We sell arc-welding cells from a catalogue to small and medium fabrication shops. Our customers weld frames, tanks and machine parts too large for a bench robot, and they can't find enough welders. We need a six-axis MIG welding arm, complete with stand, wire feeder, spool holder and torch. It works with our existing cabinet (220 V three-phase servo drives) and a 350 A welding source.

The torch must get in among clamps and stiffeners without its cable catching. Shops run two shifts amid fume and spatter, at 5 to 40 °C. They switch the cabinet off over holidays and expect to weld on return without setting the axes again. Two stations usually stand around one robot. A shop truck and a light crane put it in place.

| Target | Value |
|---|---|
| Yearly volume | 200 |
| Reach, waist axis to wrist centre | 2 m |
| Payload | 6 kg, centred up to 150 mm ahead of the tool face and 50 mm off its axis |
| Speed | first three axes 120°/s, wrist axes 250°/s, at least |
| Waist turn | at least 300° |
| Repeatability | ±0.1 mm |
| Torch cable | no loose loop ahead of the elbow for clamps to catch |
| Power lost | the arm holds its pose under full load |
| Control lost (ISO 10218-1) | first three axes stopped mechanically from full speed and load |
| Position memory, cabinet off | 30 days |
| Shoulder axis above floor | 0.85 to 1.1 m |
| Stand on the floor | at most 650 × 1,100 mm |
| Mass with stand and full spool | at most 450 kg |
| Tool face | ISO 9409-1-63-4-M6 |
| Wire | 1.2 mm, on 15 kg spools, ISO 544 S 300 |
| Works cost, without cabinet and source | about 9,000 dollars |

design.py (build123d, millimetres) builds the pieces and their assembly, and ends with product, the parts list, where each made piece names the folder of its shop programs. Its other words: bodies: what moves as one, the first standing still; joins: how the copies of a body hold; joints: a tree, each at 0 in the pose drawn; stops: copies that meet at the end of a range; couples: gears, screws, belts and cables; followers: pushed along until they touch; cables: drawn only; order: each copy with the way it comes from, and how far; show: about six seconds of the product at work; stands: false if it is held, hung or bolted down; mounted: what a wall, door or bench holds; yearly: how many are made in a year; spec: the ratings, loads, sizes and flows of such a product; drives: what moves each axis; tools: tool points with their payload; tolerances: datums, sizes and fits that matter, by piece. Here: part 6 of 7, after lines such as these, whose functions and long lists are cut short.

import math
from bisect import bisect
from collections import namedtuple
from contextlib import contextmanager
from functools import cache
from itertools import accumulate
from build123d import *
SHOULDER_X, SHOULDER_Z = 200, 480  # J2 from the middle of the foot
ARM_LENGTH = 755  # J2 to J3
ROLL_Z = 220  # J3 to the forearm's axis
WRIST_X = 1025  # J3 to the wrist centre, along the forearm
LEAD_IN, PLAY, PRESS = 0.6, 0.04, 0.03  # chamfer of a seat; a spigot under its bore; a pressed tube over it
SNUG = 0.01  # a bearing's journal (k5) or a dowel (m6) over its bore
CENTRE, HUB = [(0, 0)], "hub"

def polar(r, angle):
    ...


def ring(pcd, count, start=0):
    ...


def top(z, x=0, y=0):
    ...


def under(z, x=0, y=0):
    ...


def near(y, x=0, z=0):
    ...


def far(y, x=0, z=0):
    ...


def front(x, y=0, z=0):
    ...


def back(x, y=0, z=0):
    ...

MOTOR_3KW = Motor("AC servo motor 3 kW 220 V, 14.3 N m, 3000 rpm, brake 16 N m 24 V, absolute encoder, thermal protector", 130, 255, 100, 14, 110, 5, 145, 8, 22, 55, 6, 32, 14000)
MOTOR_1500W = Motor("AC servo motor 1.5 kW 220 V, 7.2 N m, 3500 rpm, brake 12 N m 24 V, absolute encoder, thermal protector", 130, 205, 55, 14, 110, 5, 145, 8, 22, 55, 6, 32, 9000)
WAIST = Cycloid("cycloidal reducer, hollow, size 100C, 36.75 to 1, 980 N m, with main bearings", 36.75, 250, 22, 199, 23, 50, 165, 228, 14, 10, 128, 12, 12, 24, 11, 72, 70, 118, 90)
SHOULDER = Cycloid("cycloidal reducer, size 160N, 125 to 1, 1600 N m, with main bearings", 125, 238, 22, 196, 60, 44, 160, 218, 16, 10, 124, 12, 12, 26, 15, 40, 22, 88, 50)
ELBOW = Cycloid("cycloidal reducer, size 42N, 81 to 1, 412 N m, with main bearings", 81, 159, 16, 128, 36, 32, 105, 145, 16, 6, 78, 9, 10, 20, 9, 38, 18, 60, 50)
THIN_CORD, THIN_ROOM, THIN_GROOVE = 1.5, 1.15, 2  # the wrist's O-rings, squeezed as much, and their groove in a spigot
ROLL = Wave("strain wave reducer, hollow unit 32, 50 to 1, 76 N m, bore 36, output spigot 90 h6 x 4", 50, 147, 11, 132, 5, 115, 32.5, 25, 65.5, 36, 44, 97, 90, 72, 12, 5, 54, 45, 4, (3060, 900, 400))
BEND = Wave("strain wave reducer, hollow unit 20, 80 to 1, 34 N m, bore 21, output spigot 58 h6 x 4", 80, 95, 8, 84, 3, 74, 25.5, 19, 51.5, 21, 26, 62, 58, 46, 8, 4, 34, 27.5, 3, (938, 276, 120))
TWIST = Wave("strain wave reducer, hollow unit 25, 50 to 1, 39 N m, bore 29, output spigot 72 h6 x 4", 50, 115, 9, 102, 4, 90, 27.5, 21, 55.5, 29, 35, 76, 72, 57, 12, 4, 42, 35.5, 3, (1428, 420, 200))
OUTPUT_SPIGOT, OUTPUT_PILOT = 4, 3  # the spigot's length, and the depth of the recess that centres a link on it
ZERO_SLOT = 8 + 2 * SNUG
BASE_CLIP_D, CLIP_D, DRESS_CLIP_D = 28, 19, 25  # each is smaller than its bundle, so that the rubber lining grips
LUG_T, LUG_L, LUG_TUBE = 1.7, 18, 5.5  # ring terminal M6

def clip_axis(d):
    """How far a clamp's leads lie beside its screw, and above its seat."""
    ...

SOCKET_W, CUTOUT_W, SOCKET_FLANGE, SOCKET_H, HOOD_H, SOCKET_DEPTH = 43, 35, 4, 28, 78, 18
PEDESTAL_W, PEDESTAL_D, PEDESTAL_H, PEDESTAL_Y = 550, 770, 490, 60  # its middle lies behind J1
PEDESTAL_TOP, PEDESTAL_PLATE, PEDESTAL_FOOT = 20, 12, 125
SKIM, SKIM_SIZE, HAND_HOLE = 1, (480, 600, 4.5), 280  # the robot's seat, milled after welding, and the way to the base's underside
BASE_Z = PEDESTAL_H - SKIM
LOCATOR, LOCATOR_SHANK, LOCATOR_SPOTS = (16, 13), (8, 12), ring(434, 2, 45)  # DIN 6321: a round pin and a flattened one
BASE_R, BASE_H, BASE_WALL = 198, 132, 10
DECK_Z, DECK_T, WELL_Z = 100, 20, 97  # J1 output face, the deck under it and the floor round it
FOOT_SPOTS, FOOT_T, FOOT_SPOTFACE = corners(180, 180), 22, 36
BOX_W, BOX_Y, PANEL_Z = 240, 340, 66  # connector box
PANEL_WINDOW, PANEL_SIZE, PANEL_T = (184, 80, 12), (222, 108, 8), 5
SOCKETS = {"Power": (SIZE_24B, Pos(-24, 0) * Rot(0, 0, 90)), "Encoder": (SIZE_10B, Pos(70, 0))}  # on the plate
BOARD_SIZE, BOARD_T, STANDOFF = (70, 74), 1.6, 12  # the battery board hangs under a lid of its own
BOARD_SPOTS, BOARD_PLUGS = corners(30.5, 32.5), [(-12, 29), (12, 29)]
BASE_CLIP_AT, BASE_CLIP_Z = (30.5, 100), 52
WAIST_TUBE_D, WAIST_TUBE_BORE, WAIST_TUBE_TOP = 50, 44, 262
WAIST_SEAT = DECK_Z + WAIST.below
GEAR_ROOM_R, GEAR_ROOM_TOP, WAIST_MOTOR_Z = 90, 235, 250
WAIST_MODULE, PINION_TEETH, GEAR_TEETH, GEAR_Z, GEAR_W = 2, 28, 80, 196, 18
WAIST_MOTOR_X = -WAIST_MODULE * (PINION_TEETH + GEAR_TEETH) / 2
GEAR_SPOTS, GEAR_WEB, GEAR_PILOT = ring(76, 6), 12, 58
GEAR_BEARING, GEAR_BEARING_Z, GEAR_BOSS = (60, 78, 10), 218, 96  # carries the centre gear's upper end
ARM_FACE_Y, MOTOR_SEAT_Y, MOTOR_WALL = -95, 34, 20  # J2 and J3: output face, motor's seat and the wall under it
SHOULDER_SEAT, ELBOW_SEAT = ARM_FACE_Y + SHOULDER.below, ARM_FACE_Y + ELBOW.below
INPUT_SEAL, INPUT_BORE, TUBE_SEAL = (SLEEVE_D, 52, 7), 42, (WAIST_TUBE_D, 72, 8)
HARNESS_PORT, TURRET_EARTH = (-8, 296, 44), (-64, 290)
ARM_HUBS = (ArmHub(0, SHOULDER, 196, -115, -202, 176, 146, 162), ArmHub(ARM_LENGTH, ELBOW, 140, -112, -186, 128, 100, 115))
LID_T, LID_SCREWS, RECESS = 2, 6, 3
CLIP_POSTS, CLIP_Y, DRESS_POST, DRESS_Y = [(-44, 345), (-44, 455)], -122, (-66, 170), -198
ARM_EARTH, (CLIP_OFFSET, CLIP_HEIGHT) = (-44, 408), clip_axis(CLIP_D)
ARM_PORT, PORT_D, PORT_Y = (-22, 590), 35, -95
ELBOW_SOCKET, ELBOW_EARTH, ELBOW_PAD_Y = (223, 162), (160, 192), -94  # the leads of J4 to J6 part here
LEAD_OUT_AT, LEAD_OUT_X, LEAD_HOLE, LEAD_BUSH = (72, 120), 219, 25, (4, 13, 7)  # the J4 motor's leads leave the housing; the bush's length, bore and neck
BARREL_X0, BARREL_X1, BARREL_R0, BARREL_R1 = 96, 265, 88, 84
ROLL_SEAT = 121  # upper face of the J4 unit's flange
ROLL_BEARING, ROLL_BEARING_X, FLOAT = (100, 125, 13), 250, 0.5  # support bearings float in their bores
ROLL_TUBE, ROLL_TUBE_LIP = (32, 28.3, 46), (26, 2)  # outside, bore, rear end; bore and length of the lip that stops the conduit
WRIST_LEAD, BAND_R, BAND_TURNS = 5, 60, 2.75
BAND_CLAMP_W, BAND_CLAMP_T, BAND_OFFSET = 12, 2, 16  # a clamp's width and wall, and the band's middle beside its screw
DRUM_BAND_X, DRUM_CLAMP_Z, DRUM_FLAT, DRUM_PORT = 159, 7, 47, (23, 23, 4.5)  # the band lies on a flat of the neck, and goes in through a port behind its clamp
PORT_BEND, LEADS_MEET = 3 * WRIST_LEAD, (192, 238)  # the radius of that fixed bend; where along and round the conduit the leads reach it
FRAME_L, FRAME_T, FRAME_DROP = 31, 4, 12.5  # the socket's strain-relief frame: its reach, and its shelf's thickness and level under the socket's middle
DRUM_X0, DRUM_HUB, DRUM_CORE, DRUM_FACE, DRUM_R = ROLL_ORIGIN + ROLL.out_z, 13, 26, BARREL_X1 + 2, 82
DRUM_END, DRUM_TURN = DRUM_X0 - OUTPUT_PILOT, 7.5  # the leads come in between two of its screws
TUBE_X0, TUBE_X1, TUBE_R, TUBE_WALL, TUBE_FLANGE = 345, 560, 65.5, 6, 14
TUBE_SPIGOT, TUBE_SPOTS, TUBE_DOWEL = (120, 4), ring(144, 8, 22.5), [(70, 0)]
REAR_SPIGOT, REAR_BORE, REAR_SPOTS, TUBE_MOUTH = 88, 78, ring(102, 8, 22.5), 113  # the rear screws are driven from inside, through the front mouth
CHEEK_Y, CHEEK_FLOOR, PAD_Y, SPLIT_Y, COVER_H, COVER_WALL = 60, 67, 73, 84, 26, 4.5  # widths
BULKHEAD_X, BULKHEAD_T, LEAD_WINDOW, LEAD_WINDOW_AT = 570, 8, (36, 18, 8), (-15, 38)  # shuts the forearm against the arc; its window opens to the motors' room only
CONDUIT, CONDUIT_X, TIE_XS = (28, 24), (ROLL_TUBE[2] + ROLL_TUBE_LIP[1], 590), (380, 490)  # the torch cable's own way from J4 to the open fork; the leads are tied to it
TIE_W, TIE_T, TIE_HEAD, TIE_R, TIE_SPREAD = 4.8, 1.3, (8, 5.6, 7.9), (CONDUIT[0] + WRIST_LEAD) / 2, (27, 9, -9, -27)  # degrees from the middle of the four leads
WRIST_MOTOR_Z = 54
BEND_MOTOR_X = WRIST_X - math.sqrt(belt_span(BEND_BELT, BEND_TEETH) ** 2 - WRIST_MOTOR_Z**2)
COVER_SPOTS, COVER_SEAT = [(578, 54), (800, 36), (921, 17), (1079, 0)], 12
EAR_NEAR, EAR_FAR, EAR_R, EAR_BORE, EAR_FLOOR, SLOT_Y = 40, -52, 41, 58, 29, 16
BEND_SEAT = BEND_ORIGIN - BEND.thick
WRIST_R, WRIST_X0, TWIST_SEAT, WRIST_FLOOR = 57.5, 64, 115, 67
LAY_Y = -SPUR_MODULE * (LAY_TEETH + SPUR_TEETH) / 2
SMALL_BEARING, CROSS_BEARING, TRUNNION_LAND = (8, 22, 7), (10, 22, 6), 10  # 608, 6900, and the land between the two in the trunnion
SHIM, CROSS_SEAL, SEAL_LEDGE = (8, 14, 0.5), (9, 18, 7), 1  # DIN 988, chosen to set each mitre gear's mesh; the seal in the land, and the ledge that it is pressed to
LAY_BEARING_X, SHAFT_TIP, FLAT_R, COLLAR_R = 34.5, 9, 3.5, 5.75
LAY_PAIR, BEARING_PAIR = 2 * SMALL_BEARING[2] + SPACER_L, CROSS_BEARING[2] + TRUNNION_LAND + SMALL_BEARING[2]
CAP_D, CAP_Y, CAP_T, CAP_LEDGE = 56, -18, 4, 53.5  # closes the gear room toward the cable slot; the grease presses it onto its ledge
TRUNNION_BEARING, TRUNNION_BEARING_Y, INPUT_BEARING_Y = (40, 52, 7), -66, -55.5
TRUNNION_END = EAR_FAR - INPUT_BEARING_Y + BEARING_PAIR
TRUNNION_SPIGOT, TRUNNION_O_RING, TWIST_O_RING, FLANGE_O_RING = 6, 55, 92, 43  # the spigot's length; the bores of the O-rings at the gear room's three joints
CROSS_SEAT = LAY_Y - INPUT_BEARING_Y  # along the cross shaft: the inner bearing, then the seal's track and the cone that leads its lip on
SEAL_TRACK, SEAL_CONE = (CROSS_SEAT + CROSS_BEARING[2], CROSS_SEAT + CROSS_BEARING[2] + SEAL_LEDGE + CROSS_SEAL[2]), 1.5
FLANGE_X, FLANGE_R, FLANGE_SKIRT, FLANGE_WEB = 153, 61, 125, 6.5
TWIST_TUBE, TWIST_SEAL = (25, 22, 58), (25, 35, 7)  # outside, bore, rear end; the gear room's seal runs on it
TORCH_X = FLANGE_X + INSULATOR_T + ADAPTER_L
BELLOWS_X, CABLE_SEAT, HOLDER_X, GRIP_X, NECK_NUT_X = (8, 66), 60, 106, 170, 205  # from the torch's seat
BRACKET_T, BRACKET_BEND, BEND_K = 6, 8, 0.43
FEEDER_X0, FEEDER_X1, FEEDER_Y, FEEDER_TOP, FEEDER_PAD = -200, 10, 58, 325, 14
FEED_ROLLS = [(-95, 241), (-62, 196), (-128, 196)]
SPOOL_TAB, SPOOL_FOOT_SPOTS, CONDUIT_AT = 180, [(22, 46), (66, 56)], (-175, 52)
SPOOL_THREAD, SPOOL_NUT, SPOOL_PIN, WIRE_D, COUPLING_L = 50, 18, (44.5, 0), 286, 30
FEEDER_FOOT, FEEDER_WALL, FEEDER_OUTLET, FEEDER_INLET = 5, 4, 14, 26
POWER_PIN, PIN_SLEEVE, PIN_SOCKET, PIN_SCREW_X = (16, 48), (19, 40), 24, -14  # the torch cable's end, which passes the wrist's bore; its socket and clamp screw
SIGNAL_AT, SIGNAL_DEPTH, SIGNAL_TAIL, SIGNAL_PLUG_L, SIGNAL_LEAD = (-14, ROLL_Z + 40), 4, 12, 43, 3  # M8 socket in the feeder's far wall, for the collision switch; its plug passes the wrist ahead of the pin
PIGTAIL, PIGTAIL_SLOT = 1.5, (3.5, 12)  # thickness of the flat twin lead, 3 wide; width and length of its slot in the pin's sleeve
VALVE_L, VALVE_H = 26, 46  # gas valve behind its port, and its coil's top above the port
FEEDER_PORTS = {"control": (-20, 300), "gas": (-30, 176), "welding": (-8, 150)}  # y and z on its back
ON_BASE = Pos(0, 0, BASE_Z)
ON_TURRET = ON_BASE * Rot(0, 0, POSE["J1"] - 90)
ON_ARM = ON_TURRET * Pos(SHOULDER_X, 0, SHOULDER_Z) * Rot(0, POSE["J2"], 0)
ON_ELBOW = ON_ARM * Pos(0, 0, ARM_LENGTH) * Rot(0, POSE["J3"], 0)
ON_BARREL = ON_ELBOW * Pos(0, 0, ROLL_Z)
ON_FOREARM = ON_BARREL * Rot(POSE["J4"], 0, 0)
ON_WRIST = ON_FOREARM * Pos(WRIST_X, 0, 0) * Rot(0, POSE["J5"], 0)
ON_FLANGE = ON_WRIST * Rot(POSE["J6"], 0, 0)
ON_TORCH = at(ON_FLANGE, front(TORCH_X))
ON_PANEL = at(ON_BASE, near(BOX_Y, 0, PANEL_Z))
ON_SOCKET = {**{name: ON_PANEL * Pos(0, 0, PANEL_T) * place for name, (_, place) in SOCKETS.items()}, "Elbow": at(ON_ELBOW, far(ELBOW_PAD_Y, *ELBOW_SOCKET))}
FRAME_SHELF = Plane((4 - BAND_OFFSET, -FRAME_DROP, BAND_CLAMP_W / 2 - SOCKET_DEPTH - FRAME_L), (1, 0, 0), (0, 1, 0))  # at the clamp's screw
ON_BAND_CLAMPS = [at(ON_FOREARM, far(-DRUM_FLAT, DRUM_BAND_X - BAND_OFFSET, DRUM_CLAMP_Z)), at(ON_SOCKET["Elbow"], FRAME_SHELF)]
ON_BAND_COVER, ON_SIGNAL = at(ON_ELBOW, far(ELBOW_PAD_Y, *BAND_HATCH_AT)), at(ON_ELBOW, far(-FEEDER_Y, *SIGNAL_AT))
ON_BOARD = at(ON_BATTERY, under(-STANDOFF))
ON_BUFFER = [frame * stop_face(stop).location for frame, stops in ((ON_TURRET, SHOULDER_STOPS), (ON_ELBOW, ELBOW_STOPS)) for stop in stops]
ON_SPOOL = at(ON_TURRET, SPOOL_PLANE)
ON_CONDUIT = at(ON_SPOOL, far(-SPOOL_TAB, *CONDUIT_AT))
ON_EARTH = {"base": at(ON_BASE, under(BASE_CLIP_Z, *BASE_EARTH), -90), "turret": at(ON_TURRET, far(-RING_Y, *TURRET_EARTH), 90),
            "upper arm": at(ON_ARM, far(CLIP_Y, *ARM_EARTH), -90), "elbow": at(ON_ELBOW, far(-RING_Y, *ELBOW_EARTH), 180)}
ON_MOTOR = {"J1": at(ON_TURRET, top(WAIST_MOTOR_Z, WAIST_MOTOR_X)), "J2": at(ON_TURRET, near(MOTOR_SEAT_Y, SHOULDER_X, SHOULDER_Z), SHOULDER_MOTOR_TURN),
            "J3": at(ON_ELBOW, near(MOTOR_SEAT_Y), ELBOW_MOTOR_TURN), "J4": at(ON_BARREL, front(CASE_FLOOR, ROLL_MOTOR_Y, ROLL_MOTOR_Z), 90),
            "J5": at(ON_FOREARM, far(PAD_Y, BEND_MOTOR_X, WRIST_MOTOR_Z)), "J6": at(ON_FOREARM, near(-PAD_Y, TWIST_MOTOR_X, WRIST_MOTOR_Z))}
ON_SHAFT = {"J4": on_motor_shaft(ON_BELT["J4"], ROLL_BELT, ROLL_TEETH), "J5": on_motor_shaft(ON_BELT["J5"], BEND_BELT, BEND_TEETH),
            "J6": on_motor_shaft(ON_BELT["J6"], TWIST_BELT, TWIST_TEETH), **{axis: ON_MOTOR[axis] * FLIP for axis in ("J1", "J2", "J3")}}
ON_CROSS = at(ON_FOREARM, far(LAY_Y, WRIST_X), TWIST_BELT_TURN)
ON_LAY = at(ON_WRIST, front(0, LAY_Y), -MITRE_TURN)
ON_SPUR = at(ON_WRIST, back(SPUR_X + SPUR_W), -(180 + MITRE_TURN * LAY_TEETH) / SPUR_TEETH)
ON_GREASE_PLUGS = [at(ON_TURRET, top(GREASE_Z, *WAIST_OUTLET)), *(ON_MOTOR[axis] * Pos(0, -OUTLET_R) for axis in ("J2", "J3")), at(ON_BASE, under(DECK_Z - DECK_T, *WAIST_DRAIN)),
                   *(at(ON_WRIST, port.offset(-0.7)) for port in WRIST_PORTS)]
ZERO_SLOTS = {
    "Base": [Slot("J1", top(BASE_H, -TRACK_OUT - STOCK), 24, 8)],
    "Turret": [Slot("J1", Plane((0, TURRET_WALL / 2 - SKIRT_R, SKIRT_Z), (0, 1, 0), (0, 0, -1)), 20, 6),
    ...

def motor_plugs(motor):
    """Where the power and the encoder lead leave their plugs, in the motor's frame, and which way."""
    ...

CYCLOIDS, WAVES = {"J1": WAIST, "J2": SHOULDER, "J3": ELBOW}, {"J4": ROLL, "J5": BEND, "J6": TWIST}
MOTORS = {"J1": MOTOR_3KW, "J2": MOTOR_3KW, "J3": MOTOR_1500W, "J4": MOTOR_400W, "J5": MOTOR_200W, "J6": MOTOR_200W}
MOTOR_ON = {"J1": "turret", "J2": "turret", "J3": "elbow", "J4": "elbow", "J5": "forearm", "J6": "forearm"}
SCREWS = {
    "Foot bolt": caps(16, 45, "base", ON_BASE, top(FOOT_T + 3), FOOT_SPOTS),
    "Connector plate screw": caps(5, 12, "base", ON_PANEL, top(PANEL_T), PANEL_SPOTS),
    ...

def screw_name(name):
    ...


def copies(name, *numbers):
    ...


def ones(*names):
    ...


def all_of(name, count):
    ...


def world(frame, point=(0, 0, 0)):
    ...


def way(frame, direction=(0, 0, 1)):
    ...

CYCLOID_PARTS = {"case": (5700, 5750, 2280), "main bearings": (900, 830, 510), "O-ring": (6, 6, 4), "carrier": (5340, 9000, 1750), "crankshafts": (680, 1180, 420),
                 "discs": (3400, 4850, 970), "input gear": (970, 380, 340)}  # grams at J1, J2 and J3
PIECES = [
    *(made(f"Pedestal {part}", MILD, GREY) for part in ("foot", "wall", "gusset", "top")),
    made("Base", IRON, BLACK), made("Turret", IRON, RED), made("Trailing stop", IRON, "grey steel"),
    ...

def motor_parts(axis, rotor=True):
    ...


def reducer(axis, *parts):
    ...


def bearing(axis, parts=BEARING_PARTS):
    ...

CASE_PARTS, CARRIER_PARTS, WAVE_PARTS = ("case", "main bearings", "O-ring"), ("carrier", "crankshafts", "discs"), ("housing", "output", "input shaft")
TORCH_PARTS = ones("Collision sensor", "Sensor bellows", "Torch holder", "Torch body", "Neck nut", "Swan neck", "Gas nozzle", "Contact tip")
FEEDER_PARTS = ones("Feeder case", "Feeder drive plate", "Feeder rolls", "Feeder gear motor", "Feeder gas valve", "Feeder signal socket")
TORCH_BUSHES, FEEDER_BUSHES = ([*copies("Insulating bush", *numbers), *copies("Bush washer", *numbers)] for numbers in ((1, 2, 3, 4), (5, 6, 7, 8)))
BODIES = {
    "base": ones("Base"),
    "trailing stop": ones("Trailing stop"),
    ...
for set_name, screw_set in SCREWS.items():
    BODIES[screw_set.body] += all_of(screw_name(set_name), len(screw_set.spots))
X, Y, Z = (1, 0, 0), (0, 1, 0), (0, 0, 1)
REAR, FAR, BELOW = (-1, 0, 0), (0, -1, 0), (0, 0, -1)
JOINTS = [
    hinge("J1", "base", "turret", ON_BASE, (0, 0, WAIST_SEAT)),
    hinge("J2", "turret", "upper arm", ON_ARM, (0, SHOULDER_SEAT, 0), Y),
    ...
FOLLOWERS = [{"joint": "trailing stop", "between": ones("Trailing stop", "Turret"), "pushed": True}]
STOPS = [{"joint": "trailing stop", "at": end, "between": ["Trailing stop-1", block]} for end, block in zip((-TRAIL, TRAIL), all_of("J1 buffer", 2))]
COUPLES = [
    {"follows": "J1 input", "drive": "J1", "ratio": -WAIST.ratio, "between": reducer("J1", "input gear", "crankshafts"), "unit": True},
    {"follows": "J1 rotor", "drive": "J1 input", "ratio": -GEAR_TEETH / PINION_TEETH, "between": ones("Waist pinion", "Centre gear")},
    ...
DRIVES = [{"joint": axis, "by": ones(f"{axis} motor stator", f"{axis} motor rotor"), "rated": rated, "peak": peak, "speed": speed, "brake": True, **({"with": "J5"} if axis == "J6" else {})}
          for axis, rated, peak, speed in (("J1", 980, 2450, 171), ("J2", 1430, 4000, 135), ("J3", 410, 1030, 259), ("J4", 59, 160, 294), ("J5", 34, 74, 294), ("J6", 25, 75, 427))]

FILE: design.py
# The pedestal has MAG fillet welds of 6 mm.
JOINS = [
    *([f"Pedestal wall-{k}", other, "weld"] for k in (1, 2) for other in (f"Pedestal foot-{k}", "Pedestal top-1")),
    *([f"Pedestal gusset-{k}", f"Pedestal {part}-{(k + 1) // 2}", "weld"] for k in (1, 2, 3, 4) for part in ("wall", "foot")),
    *([*ones(a, b), "press"] for a, b in (("Waist tube", "Base"), ("J1 lip seal", "Turret"), ("Input lip seal", "Turret"), ("Turret cable bush", "Turret"), ("Arm cable bush", "Upper arm"),
                                         ("Elbow cable bush", "Elbow housing"), ("Fork cable bush", "Fork"), ("Roll tube", "Roll drum"), ("Twist tube", "Tool flange"), ("Tool pin", "Tool flange"),
                                         ("Sealing cap", "Wrist body"), ("J6 lip seal", "Wrist body"), ("Cross shaft seal", "Trunnion"), ("J1 bearing inner ring", "Centre gear"),
                                         ("J4 bearing inner ring", "Roll drum"), ("J5 bearing inner ring", "Trunnion"), ("Forearm dowel", "Roll drum"), ("Sensor dowel", "Torch adapter"),
                                         ("Torch cable conduit", "Fork cable bush"), ("Round locating pin", "Pedestal top"), ("Flattened locating pin", "Pedestal top"))),
    ["Input lip seal-2", "Elbow housing-1", "press"], ["Forearm dowel-2", "Fork-1", "press"],
    ["Barrel liner-1", "Elbow housing-1", "glue"], *([tie, "Torch cable conduit-1", "tie"] for tie in all_of("Cable tie", len(TIE_XS))),
    *(["Holder cover-1", other, "tie"] for other in ones("Collision sensor", "Torch body")),
    *([f"Block pin-{k}", other, "press"] for k in (1, 2) for other in ("Base-1", f"J1 buffer-{k}")),
    *([*bearing(axis, ("seals", "outer ring")), "press"] for axis in ("J1", "J4", "J5")),
    # These three rings are a push fit in H7 and float along the axis
    *([*ones(f"{axis} bearing outer ring", housing), "press"] for axis, housing in (("J1", "Turret"), ("J4", "Elbow housing"), ("J5", "Bearing carrier"))),
]


# ---------------------------------------------------------------- order of assembly
def put(names, frame=ON_BASE, direction=Z, travel=400):
    return {"put": [names] if isinstance(names, str) else names, "from": way(frame, direction), "travel": travel}


def tighten(name, travel=300):
    return put(all_of(screw_name(name), len(SCREWS[name].spots)), SCREWS[name].face, Z, travel)


def tighten_beside(name, lift):
    """A ring of screws whose way along the axis ends at a flange: each comes in from the side."""
    s = SCREWS[name]
    return [{"put": copies(screw_name(name), k), "path": [way(s.face, (0, 0, lift)), way(s.face, (3 * x, 3 * y, 0))]} for k, (x, y) in enumerate(s.spots, 1)]


def group(name, first, *steps):
    return {"group": name, "steps": [{"put": [first] if isinstance(first, str) else first}, *steps]}


def large_motor(k, gear, *more):
    shaft = ON_SHAFT[f"J{k}"]
    return [group(f"J{k} motor", motor_parts(f"J{k}"), put(f"Large key-{k}", shaft, X, 80), put(gear, shaft, Z, 120), *more), put(f"@J{k} motor", ON_MOTOR[f"J{k}"]), tighten(f"J{k} motor screw")]


def small_motor(k):
    """The endless belt is slipped over its pulleys with the plate slid in, not wound"""
    axis, shaft = f"J{k}", ON_SHAFT[f"J{k}"]
    return [group(f"{axis} motor", motor_parts(axis), put(f"Motor plate-{k - 3}", shaft), tighten(f"{axis} motor screw"), put(f"Small key-{k - 3}", shaft, X, 80), put(f"Motor pulley-{k - 3}", shaft),
                  tighten(f"{axis} pulley set screw")), put(f"@{axis} motor", shaft), {"put": ones(f"{axis} belt"), "in_place": "wound"}, tighten(f"{axis} plate screw")]


def cycloid_drive(k, frame):
    axis = f"J{k}"
    return [put(reducer(axis, *CASE_PARTS, *CARRIER_PARTS), frame, FAR), tighten(f"{axis} reducer screw"), put(f"Input lip seal-{k - 1}", frame, Y), put(f"Grease plug-{k}", frame, Y),
            *large_motor(k, f"{axis} reducer input gear-1", put(f"Seal washer-{k - 1}", ON_SHAFT[axis]), tighten(f"{axis} input gear screw"))]


def buffers(axis, places):
    return [put(f"{axis} buffer-{k}", place, Z, 40) for k, place in enumerate(places, 1)]


def grease_plug_in(k):
    return put(f"Grease plug-{k}", ON_GREASE_PLUGS[k - 1], Z, 40)


def earth_point(body):
    return [put(f"Earth lug-{list(ON_EARTH).index(body) + 1}", ON_EARTH[body]), tighten(f"{body.capitalize()} earth screw")]


def small_bearing(k):
    return [f"Bearing 608 inner ring-{k}", f"Bearing 608 outer ring-{k}"]


def cover_on(k, name, side):
    rings = all_of("Gasket ring", k * len(COVER_SPOTS))[-len(COVER_SPOTS):]
    return [group(f"{name} gasket", f"Fork gasket-{k}", put(rings, ON_FOREARM, side)), put(f"@{name} gasket", ON_FOREARM, side), put(f"{name} fork cover-1", ON_FOREARM, side), tighten(f"{name} cover screw")]


# The harness is pulled in and the reducers are greased before the clamps and lids go on; the order has no step for either
# The output screws of J4 and J5 and those of the bearing carrier are run in lightly, and tightened after the axis has been turned from end to end.
# The wrist's leads come on the elbow socket, clamped to its frame. Their free end is fed under and over the drum's neck to the hatch, put through the port and clamped;
# two turns of the drum by hand wind the rest in, and the socket is screwed on. They are renewed the same way, with the forearm in place.
# Their plugs are pushed on through the fork's windows.
ORDER = [
    {"put": all_of("Pedestal foot", 2)}, put(all_of("Pedestal wall", 2)), put(all_of("Pedestal gusset", 4), travel=500), put("Pedestal top-1"), put(all_of("Floor anchor", 6), travel=60),
    put(ones("Round locating pin", "Flattened locating pin")),
    group("waist", "Turret-1",
          *buffers("J2", ON_BUFFER[:2]), put("J1 lip seal-1", direction=BELOW),
          group("J1 reducer", reducer("J1", *CYCLOID_PARTS), put("Centre gear-1"), tighten("Centre gear screw"), put(bearing("J1"))), put("@J1 reducer", direction=BELOW), tighten("J1 reducer screw"),
          group("foot", "Base-1", put(all_of("Block pin", 2)), put(all_of("J1 buffer", 2)), put("Trailing stop-1"), put("Deck O-ring-1"), grease_plug_in(4)),
          put("@foot", direction=BELOW), tighten("J1 carrier screw"), put("Waist tube-1", direction=BELOW)),
    put("@waist"), put(all_of("Foot washer", 4)), tighten("Foot bolt"),
    put("Motor O-ring-1"), *large_motor(1, "Waist pinion-1", put("Pinion washer-1", direction=BELOW), tighten("Pinion screw")), put(ones("Grease nipple", "Grease plug")),
    *cycloid_drive(2, ON_TURRET), *earth_point("turret"),
    group("upper arm", "Upper arm-1", put(all_of("Hub O-ring", 2), ON_ARM, Y), put(copies("Grease nipple", 2, 3), ON_ARM, FAR), *earth_point("upper arm")),
    put("@upper arm", ON_ARM, FAR), put("Shoulder ring-1", ON_ARM, FAR), tighten("J2 carrier screw"),
    group("elbow", "Elbow housing-1",
          *buffers("J3", ON_BUFFER[2:]), put("Elbow cable bush-1", ON_ELBOW, X), *earth_point("elbow"), {"put": ["Barrel liner-1"], "in_place": "wound"},
          *cycloid_drive(3, ON_ELBOW),
          put(reducer("J4", *WAVE_PARTS), ON_BARREL, REAR), tighten("J4 reducer screw"),
          group("drum", "Roll drum-1", put("Roll tube-1", ON_FOREARM, X), put("Forearm dowel-1", ON_FOREARM, X), put(bearing("J4"), ON_BARREL, REAR)),
          put("@drum", ON_FOREARM, X), tighten("J4 output screw"), put("Torch cable conduit-1", ON_FOREARM, X),
          group("wrist's leads", "Elbow socket-1", put("Band clamp-2", ON_BAND_CLAMPS[1]), tighten("Socket clamp screw")), {"put": ["Band clamp-1"], "path": [way(ON_BAND_CLAMPS[0], step) for step in ((0, 0, 8), (10, 15, 0), (0, 0, 150))]}, tighten("Drum clamp screw"),
          put("@wrist's leads", ON_SOCKET["Elbow"]), tighten("Elbow socket screw"), put("Band cover-1", ON_BAND_COVER), tighten("Band cover screw"), {"put": all_of("Cable tie", len(TIE_XS)), "in_place": "tied"},
          put("Belt case-1", ON_BARREL, REAR), tighten("Belt case screw"), put("Roll pulley-1", ON_BARREL, REAR), tighten("J4 pulley screw"), *small_motor(4),
          put("Belt cover-1", ON_BARREL, REAR), tighten("Belt cover screw")),
    put("@elbow", ON_ELBOW, Y), put("Elbow ring-1", ON_ARM, FAR), tighten("J3 carrier screw"),
    put("Forearm tube-1", ON_FOREARM, X), tighten("Forearm tube screw"),
    group("wrist", "Fork-1", put(["Forearm dowel-2", "Fork cable bush-1"], ON_FOREARM, REAR),
          group("wrist body", "Wrist body-1", grease_plug_in(5), grease_plug_in(6)), put("@wrist body", ON_WRIST, X),
          put(reducer("J5", *WAVE_PARTS), ON_WRIST, Y), tighten("J5 reducer screw"), tighten("J5 output screw"), put("Sealing cap-1", ON_WRIST, FAR), put("Bell mouth-1", ON_WRIST, X), put("J6 lip seal-1", ON_WRIST, X),
          put(small_bearing(1), ON_LAY), put(["Bearing spacer-1", "Shaft spacer-2"], ON_LAY), put(small_bearing(2), ON_LAY), put("Bore circlip-1", ON_LAY),
          *({"put": [name], "path": [way(ON_WRIST, (-back_by, 0, 0)), way(ON_WRIST, (0, -200, 0))]} for name, back_by in (("Shaft spacer-1", 22), ("Mitre shim-1", 8), ("Mitre gear-1", 8))),
          put("Lay shaft-1", ON_LAY), tighten("Lay mitre set screw", 20),
          group("trunnion", "Trunnion-1", put(bearing("J5"), ON_CROSS), put("Cross shaft seal-1", ON_CROSS), put(small_bearing(3), ON_CROSS),
                put(ones("Bearing 6900 inner ring", "Bearing 6900 outer ring"), ON_CROSS, BELOW), put("Trunnion O-ring-1", ON_CROSS, BELOW),
                group("cross shaft", "Cross shaft-1", put("Mitre shim-2", ON_CROSS, BELOW), put("Mitre gear-2", ON_CROSS, BELOW), tighten("Cross mitre set screw")), put("@cross shaft", ON_CROSS, BELOW), put("Shaft circlip-1", ON_CROSS)),
          put("@trunnion", ON_CROSS), tighten("Trunnion screw"),
          put("Bearing carrier-1", ON_CROSS), tighten("Bearing carrier screw"),
          group("J6 reducer", reducer("J6", *WAVE_PARTS), put("Twist gear-1", ON_SPUR), tighten("Twist gear screw")), put("Wrist O-ring-1", ON_LAY), put("@J6 reducer", ON_LAY), tighten("J6 reducer screw"),
          group("flange", "Tool flange-1", put("Twist tube-1", ON_TORCH), put("Tool pin-1", ON_TORCH), put("Flange O-ring-1", ON_TORCH, BELOW)), put("@flange", ON_TORCH), tighten("J6 output screw"),
          put("Bend pulley-1", ON_WRIST, Y), tighten("J5 pulley screw"), *small_motor(5), put("Cross pulley-1", ON_CROSS), tighten("Cross pulley set screw", 20), *small_motor(6)),
    put("@wrist", ON_FOREARM, X), *tighten_beside("Fork screw", 70),
    put("Turret cable bush-1", ON_TURRET, FAR), put("Arm cable bush-1", ON_ARM, Y),  # slit: they go round the leads once the harness is drawn in
    *earth_point("base"), put("Base clamp-1", direction=BELOW), tighten("Base clamp screw"),
    *(put(copies(name, k), ON_ARM, FAR) for k in (1, 2) for name in ("P-clip", screw_name("Harness clip screw"))), put("Elbow plug-1", ON_SOCKET["Elbow"]),
    *(step for k, name in enumerate(("Shoulder lid", "Elbow lid"), 1) for step in (put(all_of(name, 2), ON_ARM, FAR), tighten(f"{name} screw"), put(f"Grommet-{k}", ON_ARM, FAR))),
    put("Hatch cover-1", ON_ARM, FAR), tighten("Hatch screw"), put("Welding lead clip-1", ON_ARM, FAR), tighten("Welding lead clip screw"),
    *cover_on(1, "Near", Y), *cover_on(2, "Far", FAR),
    group("panel", "Connector plate-1", put(ones("Power socket", "Encoder socket"), ON_PANEL), tighten("Socket screw")),
    put("@panel", ON_PANEL), tighten("Connector plate screw"), put(ones("Power plug", "Encoder plug"), ON_PANEL),
    group("battery", "Battery lid-1", put(all_of("Standoff", 4), ON_BOARD), tighten("Standoff screw"), put("Battery board-1", ON_BOARD), tighten("Board screw")), put("@battery", travel=60), tighten("Battery lid screw", 60),
    put("Feeder bracket-1", ON_ELBOW, REAR), tighten("Feeder bracket screw"), put(all_of("Feeder insulator", 4), ON_ELBOW), put(FEEDER_PARTS, ON_ELBOW), put(FEEDER_BUSHES[:4], ON_ELBOW), put(FEEDER_BUSHES[4:], ON_ELBOW), tighten("Feeder screw"),
    {"put": ["Power pin-1"], "path": [way(ON_BARREL, (850, 0, 0)), way(ON_BARREL, (0, 0, -200))]}, tighten("Power pin screw"), put("Signal plug-1", ON_SIGNAL, Z, 60),
    group("spool holder", "Spool bracket-1", put("Conduit coupling-1", ON_CONDUIT), put(ones("Spool spindle", "Spool guard", "Spool hub"), ON_SPOOL), tighten("Spindle screw")),
    put("@spool holder", ON_SPOOL), tighten("Spool bracket screw"),
    put(ones("Spool", "Welding wire"), ON_SPOOL), put("Spool nut-1", ON_SPOOL),
    put("Twist tube liner-1", ON_TORCH), put("Torch insulator-1", ON_TORCH), put("Torch adapter-1", ON_TORCH), put(TORCH_BUSHES[:4], ON_TORCH), put(TORCH_BUSHES[4:], ON_TORCH), tighten("Tool screw"),
    put("Sensor dowel-1", ON_TORCH), put(TORCH_PARTS, ON_TORCH), tighten("Sensor screw"), {"put": ["Holder cover-1"], "in_place": "tied"},
]

# ---------------------------------------------------------------- cables
FRAMES = {"base": ON_BASE, "turret": ON_TURRET, "upper arm": ON_ARM, "elbow": ON_ELBOW, "forearm": ON_FOREARM, "wrist": ON_WRIST, "flange": ON_FLANGE}


def run(body, *stations, frame=None):
    """Stations (point, direction) of a cable on one body."""
    frame = frame or FRAMES[body]
    return [(body, Vector(world(frame, point)), Vector(way(frame, direction)).normalized()) for point, direction in stations]


def strand(stations, u, v, side=X):
    """A lead of a bundle: u toward side and v square to it, carried along without twist."""
    out, side, before = [], Vector(side), stations[0][2]
    for body, point, direction in stations:
        side = (side - (before + direction) * (side.dot(direction) / (1 + before.dot(direction)))).normalized()
        out.append((body, point + side * u + direction.cross(side) * v, direction))
        before = direction
    return out


def cable(d, *runs, finish="black rubber"):
    return {"d": d, "finish": finish, "through": [[body, [round(v, 2) for v in point], [round(v, 4) for v in direction]] for stations in runs for body, point, direction in stations]}


def into_motor(axis, k):
    point, direction = motor_plugs(MOTORS[axis])[k]
    return run(MOTOR_ON[axis], (point, tuple(-v for v in direction)), frame=ON_MOTOR[axis])


def from_socket(axis, k):
    """Each lead makes a bow across the box, which lets the connector plate come out."""
    n = list(MOTORS).index(axis)
    row, column = divmod(n, 2)
    contact, bow = ((0, 18 * n - 45), (74 + 12 * column, 18 + 12 * row)) if k == 0 else ((14 * column - 7, 14 - 14 * row), (-70 - 8 * column, 62 + 8 * row))
    return run("base", ((*contact, -SOCKET_DEPTH), BELOW), frame=ON_SOCKET[list(SOCKETS)[k]]) + run("base", ((bow[0], 230, bow[1]), FAR))


CLIP_X, CLIP_AXIS_Y = CLIP_POSTS[0][0] + CLIP_OFFSET, CLIP_Y - CLIP_HEIGHT
BASE_RUN_X, BASE_RUN_Z = BASE_CLIP_AT[0] - clip_axis(BASE_CLIP_D)[0], BASE_CLIP_Z - clip_axis(BASE_CLIP_D)[1]
THROUGH_J1 = run("base", ((BASE_RUN_X, BASE_CLIP_AT[1] + 14, BASE_RUN_Z), FAR), ((BASE_RUN_X, 48, BASE_RUN_Z), FAR), ((0, 0, 76), Z)) + run("turret", ((0, 0, WAIST_TUBE_TOP), Z))
TO_PORT = run("turret", ((0, -9, WAIST_TUBE_TOP + 1), Z), ((HARNESS_PORT[0], -48, HARNESS_PORT[1] + 1), FAR), ((HARNESS_PORT[0], -100, HARNESS_PORT[1]), FAR))
TO_ARM = (TO_PORT + run("turret", ((80, -250, 350), (0.6, -0.5, 0.6)))
          + run("upper arm", ((0, -240, 0), Y), ((0, -196, 0), Y), ((0, -150, 48), Z), *(((CLIP_X, CLIP_AXIS_Y, z), Z) for _, z in CLIP_POSTS)))
TO_ELBOW = (run("upper arm", ((-14, -150, 620), Z), ((0, -143, ARM_LENGTH - 40), Z), ((0, -182, ARM_LENGTH), FAR), ((0, -215, ARM_LENGTH), FAR))
            + run("elbow", ((62, -266, 48), (0.8, 0, 0.6))))
TO_PLUG = TO_ELBOW + run("elbow", ((178, -256, 136), (0.7, 0.5, 0.5)), ((ELBOW_SOCKET[0], ELBOW_PAD_Y - SOCKET_H - HOOD_H, ELBOW_SOCKET[1]), Y))
ARM_SIDE, EARTH, EARTH_D = way(ON_TURRET, REAR), "#9acd32 rubber", 3.5
ARM_BUNDLE = CENTRE + ring(14, 8)  # eight leads lie round the J3 motor's power lead

# As the base's clamp packs them: the arm's nine leads, then the pairs of J1 and J2
BASE_BUNDLE = [(1.5, 4.5), (9, 6.5), (5, 10.5), (0, 11.5), (-5, 10.5), (-10.5, 5.5), (-5.5, 5.5), (0, -3), (12, 3), (-8.5, -2), (-4, -10), (8.5, -3), (3, -10)]
WELDING_LEAD = 17  # 70 mm2


def in_arm(place, further):
    return strand(TO_ARM + further, *ARM_BUNDLE[place], ARM_SIDE)


def in_waist(place):
    return strand(THROUGH_J1, *BASE_BUNDLE[place])[:-1]


def arm_lead(axis, k, place, further):
    return [from_socket(axis, k), in_waist(place), in_arm(place, further)]


def shoulder_leads():
    loop = run("turret", ((-14, -48, 380), (-0.3, -0.4, 1)), ((-112, -80, 505), Z), ((-74, -74, 552), X), ((-34, -62, 516), (0.4, 0.2, -1)), ((20, -52, 487), X), ((48, -26, 487), Y))
    j1 = [run("turret", ((58, 8, 378), Z)), loop]  # the encoder lead's spare length stands over the motor
    j2 = [run("turret", ((8, 42, 390), (0, 0.3, 1)), ((12, 115, 462), (0.1, 1, 0.4))), run("turret", ((-12, 45, 395), (0, 0.3, 1)), ((-4, 115, 474), (0.1, 1, 0.4)), ((38, 228, 480), (0.4, 1, 0)))]
    return [cable(d, from_socket(axis, k), in_waist(len(ARM_BUNDLE) + 2 * n + k), strand(THROUGH_J1, *spot)[-1:], ways[k], into_motor(axis, k))
            for n, (axis, ways, spots) in enumerate((("J1", j1, [(-11, -9), (0, -7)]), ("J2", j2, [(11, -9), (0, -16)]))) for k, (d, spot) in enumerate(zip((11, 7), spots))]


def elbow_leads():
    """Each ends in a loop below its plug, which pays out as J3 turns."""
    port = run("upper arm", ((ARM_PORT[0], -148, ARM_PORT[1] - 44), Z), ((ARM_PORT[0], -108, ARM_PORT[1]), Y), ((ARM_PORT[0], -70, ARM_PORT[1]), Y))
    out = []
    for k, (d, r, beside) in enumerate(((9, 29, 26), (6, 20, -26))):
        (x, _, z), _ = motor_plugs(MOTOR_1500W)[k]
        loop = run("elbow", ((x + 16, beside, z + r), Z), ((x + 16 + r, 0.7 * beside, z + 2 * r), X), ((x + 16 + 2 * r, 0.3 * beside, z + r), BELOW), ((x + 16 + r, 0, z), REAR), frame=ON_MOTOR["J3"])
        out.append(cable(d, *arm_lead("J3", k, k, port), loop, into_motor("J3", k)))
    return out


def from_elbow(x, z):
    return run("elbow", ((x, ELBOW_PAD_Y + SOCKET_DEPTH, z), Y))


def roll_leads():
    (x, z), (y, low) = ELBOW_SOCKET, LEAD_OUT_AT
    inside = from_elbow(x - 4, z - 25) + run("elbow", ((176, 30, low), Y), ((LEAD_OUT_X - 10, y, low), X), ((LEAD_OUT_X + 12, y, low), X), ((256, 104, 152), (0, 0.6, 1)))
    return [cable(5, strand(inside, 3 - 6 * k, 0, Z), into_motor("J4", k)) for k in (0, 1)]


def in_band(beside):
    """One lead of the band: from the socket through its clamp, round the drum's neck to the other clamp, and in through the port."""
    start, quarters = ELBOW_SOCKET[0] + FRAME_SHELF.origin.X + BAND_OFFSET + beside, round(4 * BAND_TURNS)
    end, first, last = DRUM_BAND_X + beside, ROLL_Z - ELBOW_SOCKET[1] + FRAME_DROP - WRIST_LEAD / 2, DRUM_FLAT + WRIST_LEAD / 2
    radii, step = [first, (first + BAND_R) / 2, *[BAND_R] * (quarters - 1)], (end - start) / quarters
    out = from_elbow(start, ROLL_Z - first) + run("elbow", ((start, 0, -first), Y), frame=ON_BARREL)
    for k in range(1, quarters):
        heading = Vector(polar(math.pi / 2 * radii[k], 90 * k)) + Vector(polar((radii[k + 1] - radii[k - 1]) / 2, 90 * k - 90))
        station = (start + k * step, *polar(radii[k], 90 * k - 90)), (step, heading.X, heading.Y)
        out += run("elbow", station, frame=ON_BARREL) if 2 * k < quarters else run("forearm", station)
    edge = DRUM_CLAMP_Z - BAND_CLAMP_W / 2
    return out + run("forearm", ((end, -last, edge + BAND_CLAMP_W), BELOW), ((end, -last, edge), BELOW), ((end, PORT_BEND - last, edge - PORT_BEND), Y))


def on_conduit(spread):
    """From the drum's port half round the conduit, and along its top through the ties."""
    (x0, angle), x1 = LEADS_MEET, TIE_XS[0] - TIE_W
    lean = math.radians(90 - angle) * TIE_R / (x1 - x0)
    turns = [(x0 + (x1 - x0) * k / 4, spread + angle + (90 - angle) * k / 4, lean * (0 < k < 4)) for k in range(5)] + [(TIE_XS[-1] + TIE_W, spread + 90, 0)]
    return run("forearm", *(((x, *polar(TIE_R + bool(rate), a)), (1, *polar(rate, a + 90))) for x, a, rate in turns))


def wrist_leads():
    """Behind the drum's clamp the band is slit into its four leads; they reach the motors through the bulkhead's window."""
    out, (window_y, window_z) = [], LEAD_WINDOW_AT
    for n, (axis, k) in enumerate((("J6", 1), ("J6", 0), ("J5", 0), ("J5", 1))):
        beside, level = WRIST_LEAD * (n - 1.5), WRIST_MOTOR_Z + (20 * k - 10) * (1 if axis == "J5" else -1)
        window = run("forearm", ((BULKHEAD_X + BULKHEAD_T / 2, window_y - 4 + 1.2 * beside, window_z), (1, 0.06 * n - 0.44, 0.3)))
        between = run("forearm", ((BEND_MOTOR_X - 6, -54, level), X), ((BEND_MOTOR_X + 14, -54, level), X), ((BEND_MOTOR_X + 38, -30, level), Y), ((BEND_MOTOR_X + 38, 16, level), Y)) if axis == "J6" else []
        out.append(cable(WRIST_LEAD, in_band(beside), on_conduit(TIE_SPREAD[n]), window, between, into_motor(axis, k)))
    return out


def torch_leads():
    """The torch cable carries current, gas, the wire's liner and the collision switch's pair. In the open fork it lies in a wave: J5 draws its 30 mm of slack out, and bends it no tighter than R 65.
    The pair leaves the pin's sleeve as a pigtail, and goes through the signal plug and the feeder to the control cable. On the torch a short lead joins the sensor's head to the holder, under the holder's cover."""
    mouth, (control_y, control_z) = FEEDER_X1 + FEEDER_OUTLET, FEEDER_PORTS["control"]
    return [cable(18, run("elbow", ((mouth + PIN_SLEEVE[1], 0, ROLL_Z), X)), run("forearm", ((CONDUIT_X[1], 0, 0), X), ((695, 42, -4), X), ((826, -29, 21), (1, 0.1, 0.25))),
                  run("wrist", ((TWIST_TUBE[2] - 8, 0, 0), X)), run("flange", ((TORCH_X + CABLE_SEAT, 0, 0), X))),
            cable(PIGTAIL, run("elbow", ((mouth + 8, -POWER_PIN[0] / 2, ROLL_Z), FAR)), run("elbow", ((46, -14, SIGNAL_PLUG_L), (0, 0.3, 1)), ((23, -4, SIGNAL_PLUG_L + 22), REAR), ((0, 0, SIGNAL_PLUG_L - SIGNAL_DEPTH), BELOW), frame=ON_SIGNAL)),
            cable(SIGNAL_LEAD, run("elbow", ((0, 0, -SIGNAL_TAIL), BELOW), frame=ON_SIGNAL), run("elbow", ((-50, control_y - 2, control_z + 10), (-1, 0, 0.2)), ((FEEDER_X0 + FEEDER_WALL, control_y, control_z + 7), REAR))),
            cable(4, run("flange", ((0, 29, BELLOWS_X[1] + 14), (0, 1, 1.2)), ((0, 37, HOLDER_X - 8), Z), ((0, 10, HOLDER_X + 26), (0, -1, 0.5)), frame=ON_TORCH))]


def earth_wires():
    """From the power socket to the base's lug, and on from lug to lug, so that no bearing carries the earth."""
    def lug(body, direction):
        return run(body, ((LUG_L, direction[0], LUG_TUBE / 2), direction), frame=ON_EARTH[body])

    place, port = len(ARM_BUNDLE) - 1, len(TO_PORT)
    harness = in_arm(place, TO_ELBOW)
    first_clamp = len(TO_ARM) - 1
    ways = [
        [lug("base", X), run("base", ((-96, 236, 40), Y)), run("base", ((0, 53, -SOCKET_DEPTH), Z), frame=ON_SOCKET["Power"])],
        [lug("base", X), run("base", ((-18, 160, 46), X)), in_waist(place), harness[:port], run("turret", ((-36, -122, 334), (-1, 0.1, 0.4))), lug("turret", REAR)],
        [lug("turret", X), run("turret", ((-26, -150, 350), (0.7, -1, 0))), harness[port:first_clamp], lug("upper arm", REAR)],
        [lug("upper arm", X), run("upper arm", ((ARM_EARTH[0], -140, ARM_EARTH[1] - LUG_L - 15), FAR), ((ARM_EARTH[0], -156, ARM_EARTH[1] - LUG_L), Z)), harness[first_clamp:], run("elbow", ((118, -200, 176), (0, 1, 0.4))), lug("elbow", REAR)],
    ]
    return [cable(EARTH_D, *runs, finish=EARTH) for runs in ways]


def supply_leads():
    """Welding lead, gas hose and feeder control cable, from the welding source. They lie loose on the floor, and the turret drags them along as J1 turns.
    The clip on the upper arm takes that pull; the bow above it pays out as J3 turns."""
    (x, z), (offset, height) = DRESS_POST, clip_axis(DRESS_CLIP_D)
    down = (run("upper arm", ((-270, -420, 456), (0.2, -0.1, -1)), *(((x - offset, DRESS_Y - height, z + along), BELOW) for along in (10, -10)))
            + run("turret", ((345, -240, 480), (0.3, 0, -1)), ((250, -290, 330), (-0.1, -0.2, -1)))
            + run("base", ((-335, 345, 20), (-0.15, 0.1, -1)), ((-350, 480, 16 - BASE_Z), (-0.3, 1, 0)), ((-560, 800, 16 - BASE_Z), (-1, 0.8, 0))))
    out = []
    for (y, level), d, spot, bow in zip(FEEDER_PORTS.values(), (8, 8, WELDING_LEAD), ((-7.5, 4), (-7.5, -4), (4, 0)), (36, 118, 104)):
        rear = FEEDER_X0 - FEEDER_INLET
        out.append(cable(d, run("elbow", ((rear, y, level), REAR), ((rear - bow, y - 10, level - min(bow + 10, 100)), (0.1, 0, -1))), strand(down, *spot)))
    return out


def feeder_leads():
    """Inside the feeder: current to the drive plate, gas from the valve to the torch socket, and the leads of valve and motor."""
    wall, middle, (gas_y, gas_z), (control_y, control_z) = FEEDER_X0 + FEEDER_WALL, FEED_ROLLS[0][0], FEEDER_PORTS["gas"], FEEDER_PORTS["control"]
    return [cable(WELDING_LEAD, run("elbow", ((wall, *FEEDER_PORTS["welding"]), X), ((middle - 20, -17, ROLL_Z - 56), (1, 0, 0.8)))),
            cable(6, run("elbow", ((wall + VALVE_L, gas_y - 4, gas_z), X), ((middle, -40, 152), X), ((-12, -42, 194), Z), ((-12, -PIN_SOCKET / 2, ROLL_Z), Y)), finish="blue rubber"),
            cable(3, run("elbow", ((wall, control_y - 3, control_z), X), ((wall + VALVE_L / 2, gas_y, gas_z + VALVE_H), BELOW))),
            cable(4, run("elbow", ((wall, control_y + 3, control_z + 3), X), ((middle - 30, -38, control_z), (1, -0.2, -0.3)), ((middle, -42, ROLL_Z + 46), BELOW)))]


CABLES = [
    *shoulder_leads(), *elbow_leads(),
    *(cable(5, *arm_lead(axis, k, 2 + 2 * n + k, TO_PLUG)) for n, axis in enumerate(WAVES) for k in (0, 1)), *roll_leads(), *wrist_leads(), *supply_leads(), *feeder_leads(), *torch_leads(),
    # the welding wire from coil to coupling, then its conduit, whose bow is long enough for J2 and J3
    cable(1.2, run("turret", ((*polar(WIRE_D / 2 + 0.6, 170), CONDUIT_AT[1]), (*polar(1, 260), 0)), frame=ON_SPOOL), run("turret", ((0, 0, -BRACKET_T - 2), Z), frame=ON_CONDUIT), finish="copper"),
    cable(9, run("turret", ((0, 0, COUPLING_L), Z), frame=ON_CONDUIT), run("turret", ((-570, 60, 860), (-1, -0.6, 0.45)), ((-770, -90, 1020), (0, -0.45, 1)), ((-530, -170, 1235), (1, 0, 0.65))),
          run("elbow", ((-585, -90, 136), (1, 0.3, 0.45)), ((FEEDER_X0 - FEEDER_INLET, 0, ROLL_Z), X))),
    # trunk cables to the cabinet
    *(cable(d, run("base", ((x, BOX_Y + PANEL_T + SOCKET_H + HOOD_H, PANEL_Z), Y), ((x - 150, 600, -120), (-0.6, 0, -1)), ((x - 300, 690, d / 2 - BASE_Z), (-0.8, 1, 0)), ((x - 520, 950, d / 2 - BASE_Z), (-1, 1, 0))))
      for x, d in zip((place.position.X for _, place in SOCKETS.values()), (26, 14))),
    # battery leads, with a loop that lets their lid lift off, and earth wires
    *(cable(3, run("base", ((x, y, BOARD_T + 7), Z), ((x / 3 - 40, y + 8, 26), REAR), ((x / 3 - 84, 0, 24), FAR), ((-30, x / 3 - 24, 24), X), frame=ON_BOARD),
            run("base", ((x / 2, -26, -SOCKET_DEPTH), Z), frame=ON_SOCKET["Encoder"]), finish="red rubber") for x, y in BOARD_PLUGS),
    *earth_wires(),
]

SEAM = [(-2.9, -3.9, 13, -18.2, -14.4, 76), (-0.5, 1.8, 6.4, -11.1, -23.1, 36.8), (3.1, 3.7, 4.2, 1.4, -25.8, -4.5),
        (6.6, 0.9, 7.5, 13.2, -21.6, -45.4), (8.6, -5.4, 14.7, 18.7, -12, -84.2), (7.9, -12.6, 22.3, 15.8, -0.4, -122.4)]
PROGRAM = [((-35, -28, 8, -50, -35, 60), 1, False), ((-0.6, -9.9, 15.6, -16.7, 1.5, 115), 1, False), ((-2.9, -11.2, 20.8, -17.1, -2.9, 114.1), 0.4, False),
           *((angles, 0.55, True) for angles in SEAM), ((5.1, -10, 14.4, 15.2, 5.4, -123.7), 0.4, False), ((0, 0, 0, 0, 0, 0), 0.9, False)]


def fit(plane, d, size="H7", position=None, ra=1.6):
    """A bore or spigot that is held closely; the plane lies at its mouth."""
    return {"at": world(plane.location, (d / 2, 0, -1.5)), "size": size, "ra": ra, **({"position": position} if position else {})}


def input_fits(motor, x=0, z=0):
    """The motor's pilot alone centres the input gear in the planets, so it runs true to the reducer's pilot."""
    return fit(far(MOTOR_SEAT_Y - MOTOR_WALL, x, z), INPUT_BORE, position=0.02), fit(near(MOTOR_SEAT_Y, x, z), motor.pilot, position=0.03)


def zero_fits(piece):
    """Both flanks of each zero slot, from the slot's own middle. Its angle is measured once, when the robot is calibrated, and kept in the controller."""
    return [{"at": world(slot.plane.location, (0, side * ZERO_SLOT / 2, 0.5 - slot.depth)), "place": SNUG} for slot in ZERO_SLOTS[piece] for side in (1, -1)]


def close_sizes(datum, *fits, axes=1):
    """The datums are a piece's first face and its first fit; with two axes, the second fit too. A position on a datum's axis counts from that datum."""
    return {"general": "ISO 2768-mK", "datums": [list(datum), *(f["at"] for f in fits[:axes])], "features": list(fits)}


product = {
    "name": "Six-axis MIG welding robot arm",
    "yearly": 200,
    "pieces": {name: entry for pieces in PIECES for name, entry in pieces.items()},
    "bodies": BODIES,
    "joins": JOINS,
    "joints": JOINTS,
    "stops": STOPS,
    "followers": FOLLOWERS,
    "couples": COUPLES,
    "drives": DRIVES,
    "tools": [{"on": "Tool flange-1", "at": world(ON_FLANGE, (FLANGE_X, 0, 0)), "payload_kg": 6}],
    # Rails, all from the cabinet and the welding source, which stand apart:
    #   220 V three-phase from six servo drives (J1, J2 12 A; J3 7 A; J4 2.8 A; J5, J6 1.6 A; three times that for seconds, so 36 A and 8.4 A at most):
    #     power trunk, then the power socket's nine 40 A contacts for J1 to J3 and nine of its 10 A contacts for J4 to J6, then one power lead a motor.
    #   24 V, 1 A a brake, from six brake relays: 12 more contacts, a pair for each brake, so that the cabinet's release switches free one axis at a time without drive power.
    #     Two stop channels cut the drives and drop all brakes.
    #   The thermal protectors, to their drives: 12 more contacts, and a pair in each power lead.
    #   5 V 1.5 A and the serial lines of the six encoders: encoder trunk, encoder socket, one screened lead a motor.
    #   The six leads of J4 to J6 part again at the elbow socket: 21 contacts for phases, brakes and protectors, 18 for the encoders.
    #   3.6 V 0.6 mA from the battery board, for the encoders' turn counts: two leads to the encoder socket.
    #   24 V 5 A for the feeder's motor and gas valve: control cable, then a lead to each.
    #   24 V 10 mA through the collision switch, normally closed, to the stop circuit: a pair in the control cable, the feeder's lead to its signal socket,
    #     two pins of the signal plug, the pigtail, and the pair in the torch cable.
    #   Welding current, 350 A at up to 32 V: welding lead of 70 mm2, feeder, power pin, torch cable; feeder and torch stand on insulators. The work's return lead doesn't touch the robot.
    #   Earth: the power socket's earth contact, the lugs of base, turret, upper arm and elbow, each on a bare seat; the pedestal through the robot's bare seat;
    #     and a core in each power lead, which earths the forearm through its motors.
    # Each cable is drawn as one round, without its cores; between J1's tube and the turret's port, and in the arm, the ties that bundle them are left off
    "cables": CABLES,
    "tolerances": {
        "Pedestal top": close_sizes((FOOT_SPOTS[0][0], 0, PEDESTAL_TOP - SKIM), *(fit(top(PEDESTAL_TOP - SKIM, x, y - PEDESTAL_Y), LOCATOR_SHANK[0], position=0.05) for x, y in LOCATOR_SPOTS)),
        "Base": close_sizes((BASE_R - 5, 0, 0), fit(top(DECK_Z + RECESS), WAIST.output), fit(under(DECK_Z - DECK_T), WAIST_TUBE_D), *(fit(under(0, *spot), LOCATOR[0], position=0.05) for spot in LOCATOR_SPOTS), *zero_fits("Base")),

        "Turret": close_sizes((WAIST.flange / 2 - 20, 8, WAIST_SEAT), fit(under(WAIST_SEAT), WAIST.pilot), fit(far(SHOULDER_SEAT, SHOULDER_X, SHOULDER_Z), SHOULDER.pilot, position=0.1), *input_fits(MOTOR_3KW, SHOULDER_X, SHOULDER_Z),
                              fit(under(GEAR_BEARING_Z - 1), GEAR_BEARING[1], position=0.04), fit(top(WAIST_MOTOR_Z, WAIST_MOTOR_X), MOTOR_3KW.pilot, position=0.08), *zero_fits("Turret"), axes=2),
        "Centre gear": close_sizes((GEAR_PILOT / 2 + 2, 0, 0), fit(under(-4), GEAR_PILOT - PLAY, "js6"), fit(top(GEAR_BEARING_Z - GEAR_Z + GEAR_BEARING[2]), GEAR_BEARING[0] + SNUG, "js5", 0.02)),
        "Upper arm": close_sizes((SHOULDER.output / 2 - 5, ARM_FACE_Y, 0), *(fit(near(ARM_FACE_Y + RECESS, 0, hub.z), hub.reducer.output) for hub in ARM_HUBS), *zero_fits("Upper arm")),
        "Elbow housing": close_sizes((ELBOW.pilot / 2 + 3, ELBOW_SEAT, 0), fit(far(ELBOW_SEAT), ELBOW.pilot), fit(back(ROLL_SEAT, 0, ROLL_Z), ROLL.body, position=0.02),
                                     fit(front(BARREL_X1, 0, ROLL_Z), ROLL_BEARING[1], position=0.02), *input_fits(MOTOR_1500W), *zero_fits("Elbow housing"), axes=2),
        "Roll drum": close_sizes((ROLL.out_pcd / 2 + 6, 0, DRUM_X0), fit(under(DRUM_END), ROLL.spigot, "H6"), fit(top(ROLL_BEARING_X + ROLL_BEARING[2]), ROLL_BEARING[0] + SNUG, "js6", 0.02),
                                 fit(top(TUBE_X0), REAR_SPIGOT), fit(top(DRUM_X0 + DRUM_HUB), ROLL_TUBE[0]), *zero_fits("Roll drum")),
        "Forearm tube": close_sizes((TUBE_R, 0, TUBE_X0), fit(under(TUBE_X0 - TUBE_SPIGOT[1]), REAR_SPIGOT - PLAY, "h7"), fit(top(TUBE_X1 + TUBE_SPIGOT[1]), TUBE_SPIGOT[0] - PLAY, "h7")),
        "Fork": close_sizes((TUBE_X1, 0, TUBE_R), fit(back(TUBE_X1), TUBE_SPIGOT[0]), fit(near(BEND_SEAT, WRIST_X), BEND.body, position=0.02), fit(far(-PAD_Y, WRIST_X), BEND.body, position=0.02), *zero_fits("Fork"), axes=2),
        "Wrist body": close_sizes((TWIST_SEAT, 0, WRIST_R - 3), fit(front(TWIST_SEAT - THIN_ROOM), TWIST.body), fit(near(EAR_NEAR + OUTPUT_PILOT), BEND.spigot, "H6", 0.02), fit(near(EAR_NEAR), BEND.shaft + 4, position=0.02),
                                  fit(far(EAR_FAR), EAR_BORE, "H6", 0.02), fit(far(CAP_Y - CAP_T), CAP_D, "H8"), fit(front(WRIST_FLOOR, LAY_Y), SMALL_BEARING[1], position=0.05), *zero_fits("Wrist body"), axes=2),
        "Trunnion": close_sizes((EAR_BORE / 2 + 3, 0, 0), fit(under(-TRUNNION_SPIGOT), EAR_BORE, "h6"), fit(under(-TRUNNION_SPIGOT), CROSS_BEARING[1]), fit(top(TRUNNION_END), SMALL_BEARING[1]),
                                fit(top(TRUNNION_END), TRUNNION_BEARING[0] + SNUG, "js6", 0.02), fit(top(TRUNNION_END - SMALL_BEARING[2]), CROSS_SEAL[1], "H8")),
        "Bearing carrier": close_sizes((BEND.body / 2 + 2, 0, 0), fit(under(-11), BEND.body - PLAY, "js6"), fit(under(-11), TRUNNION_BEARING[1], position=0.02)),
        "Cross shaft": close_sizes((CROSS_BEARING[0] / 2 + 1, 0, CROSS_SEAT), fit(under(CROSS_SEAT), CROSS_BEARING[0], "js5", ra=0.4), fit(top(CROSS_SEAT + BEARING_PAIR), SMALL_BEARING[0], "js5", ra=0.4),
                                   fit(top(SEAL_TRACK[1]), CROSS_SEAL[0], "h8", 0.02, 0.4)),
        "Lay shaft": close_sizes((COLLAR_R - 0.5, 0, LAY_BEARING_X + LAY_PAIR), fit(under(LAY_BEARING_X), SMALL_BEARING[0], "js6")),
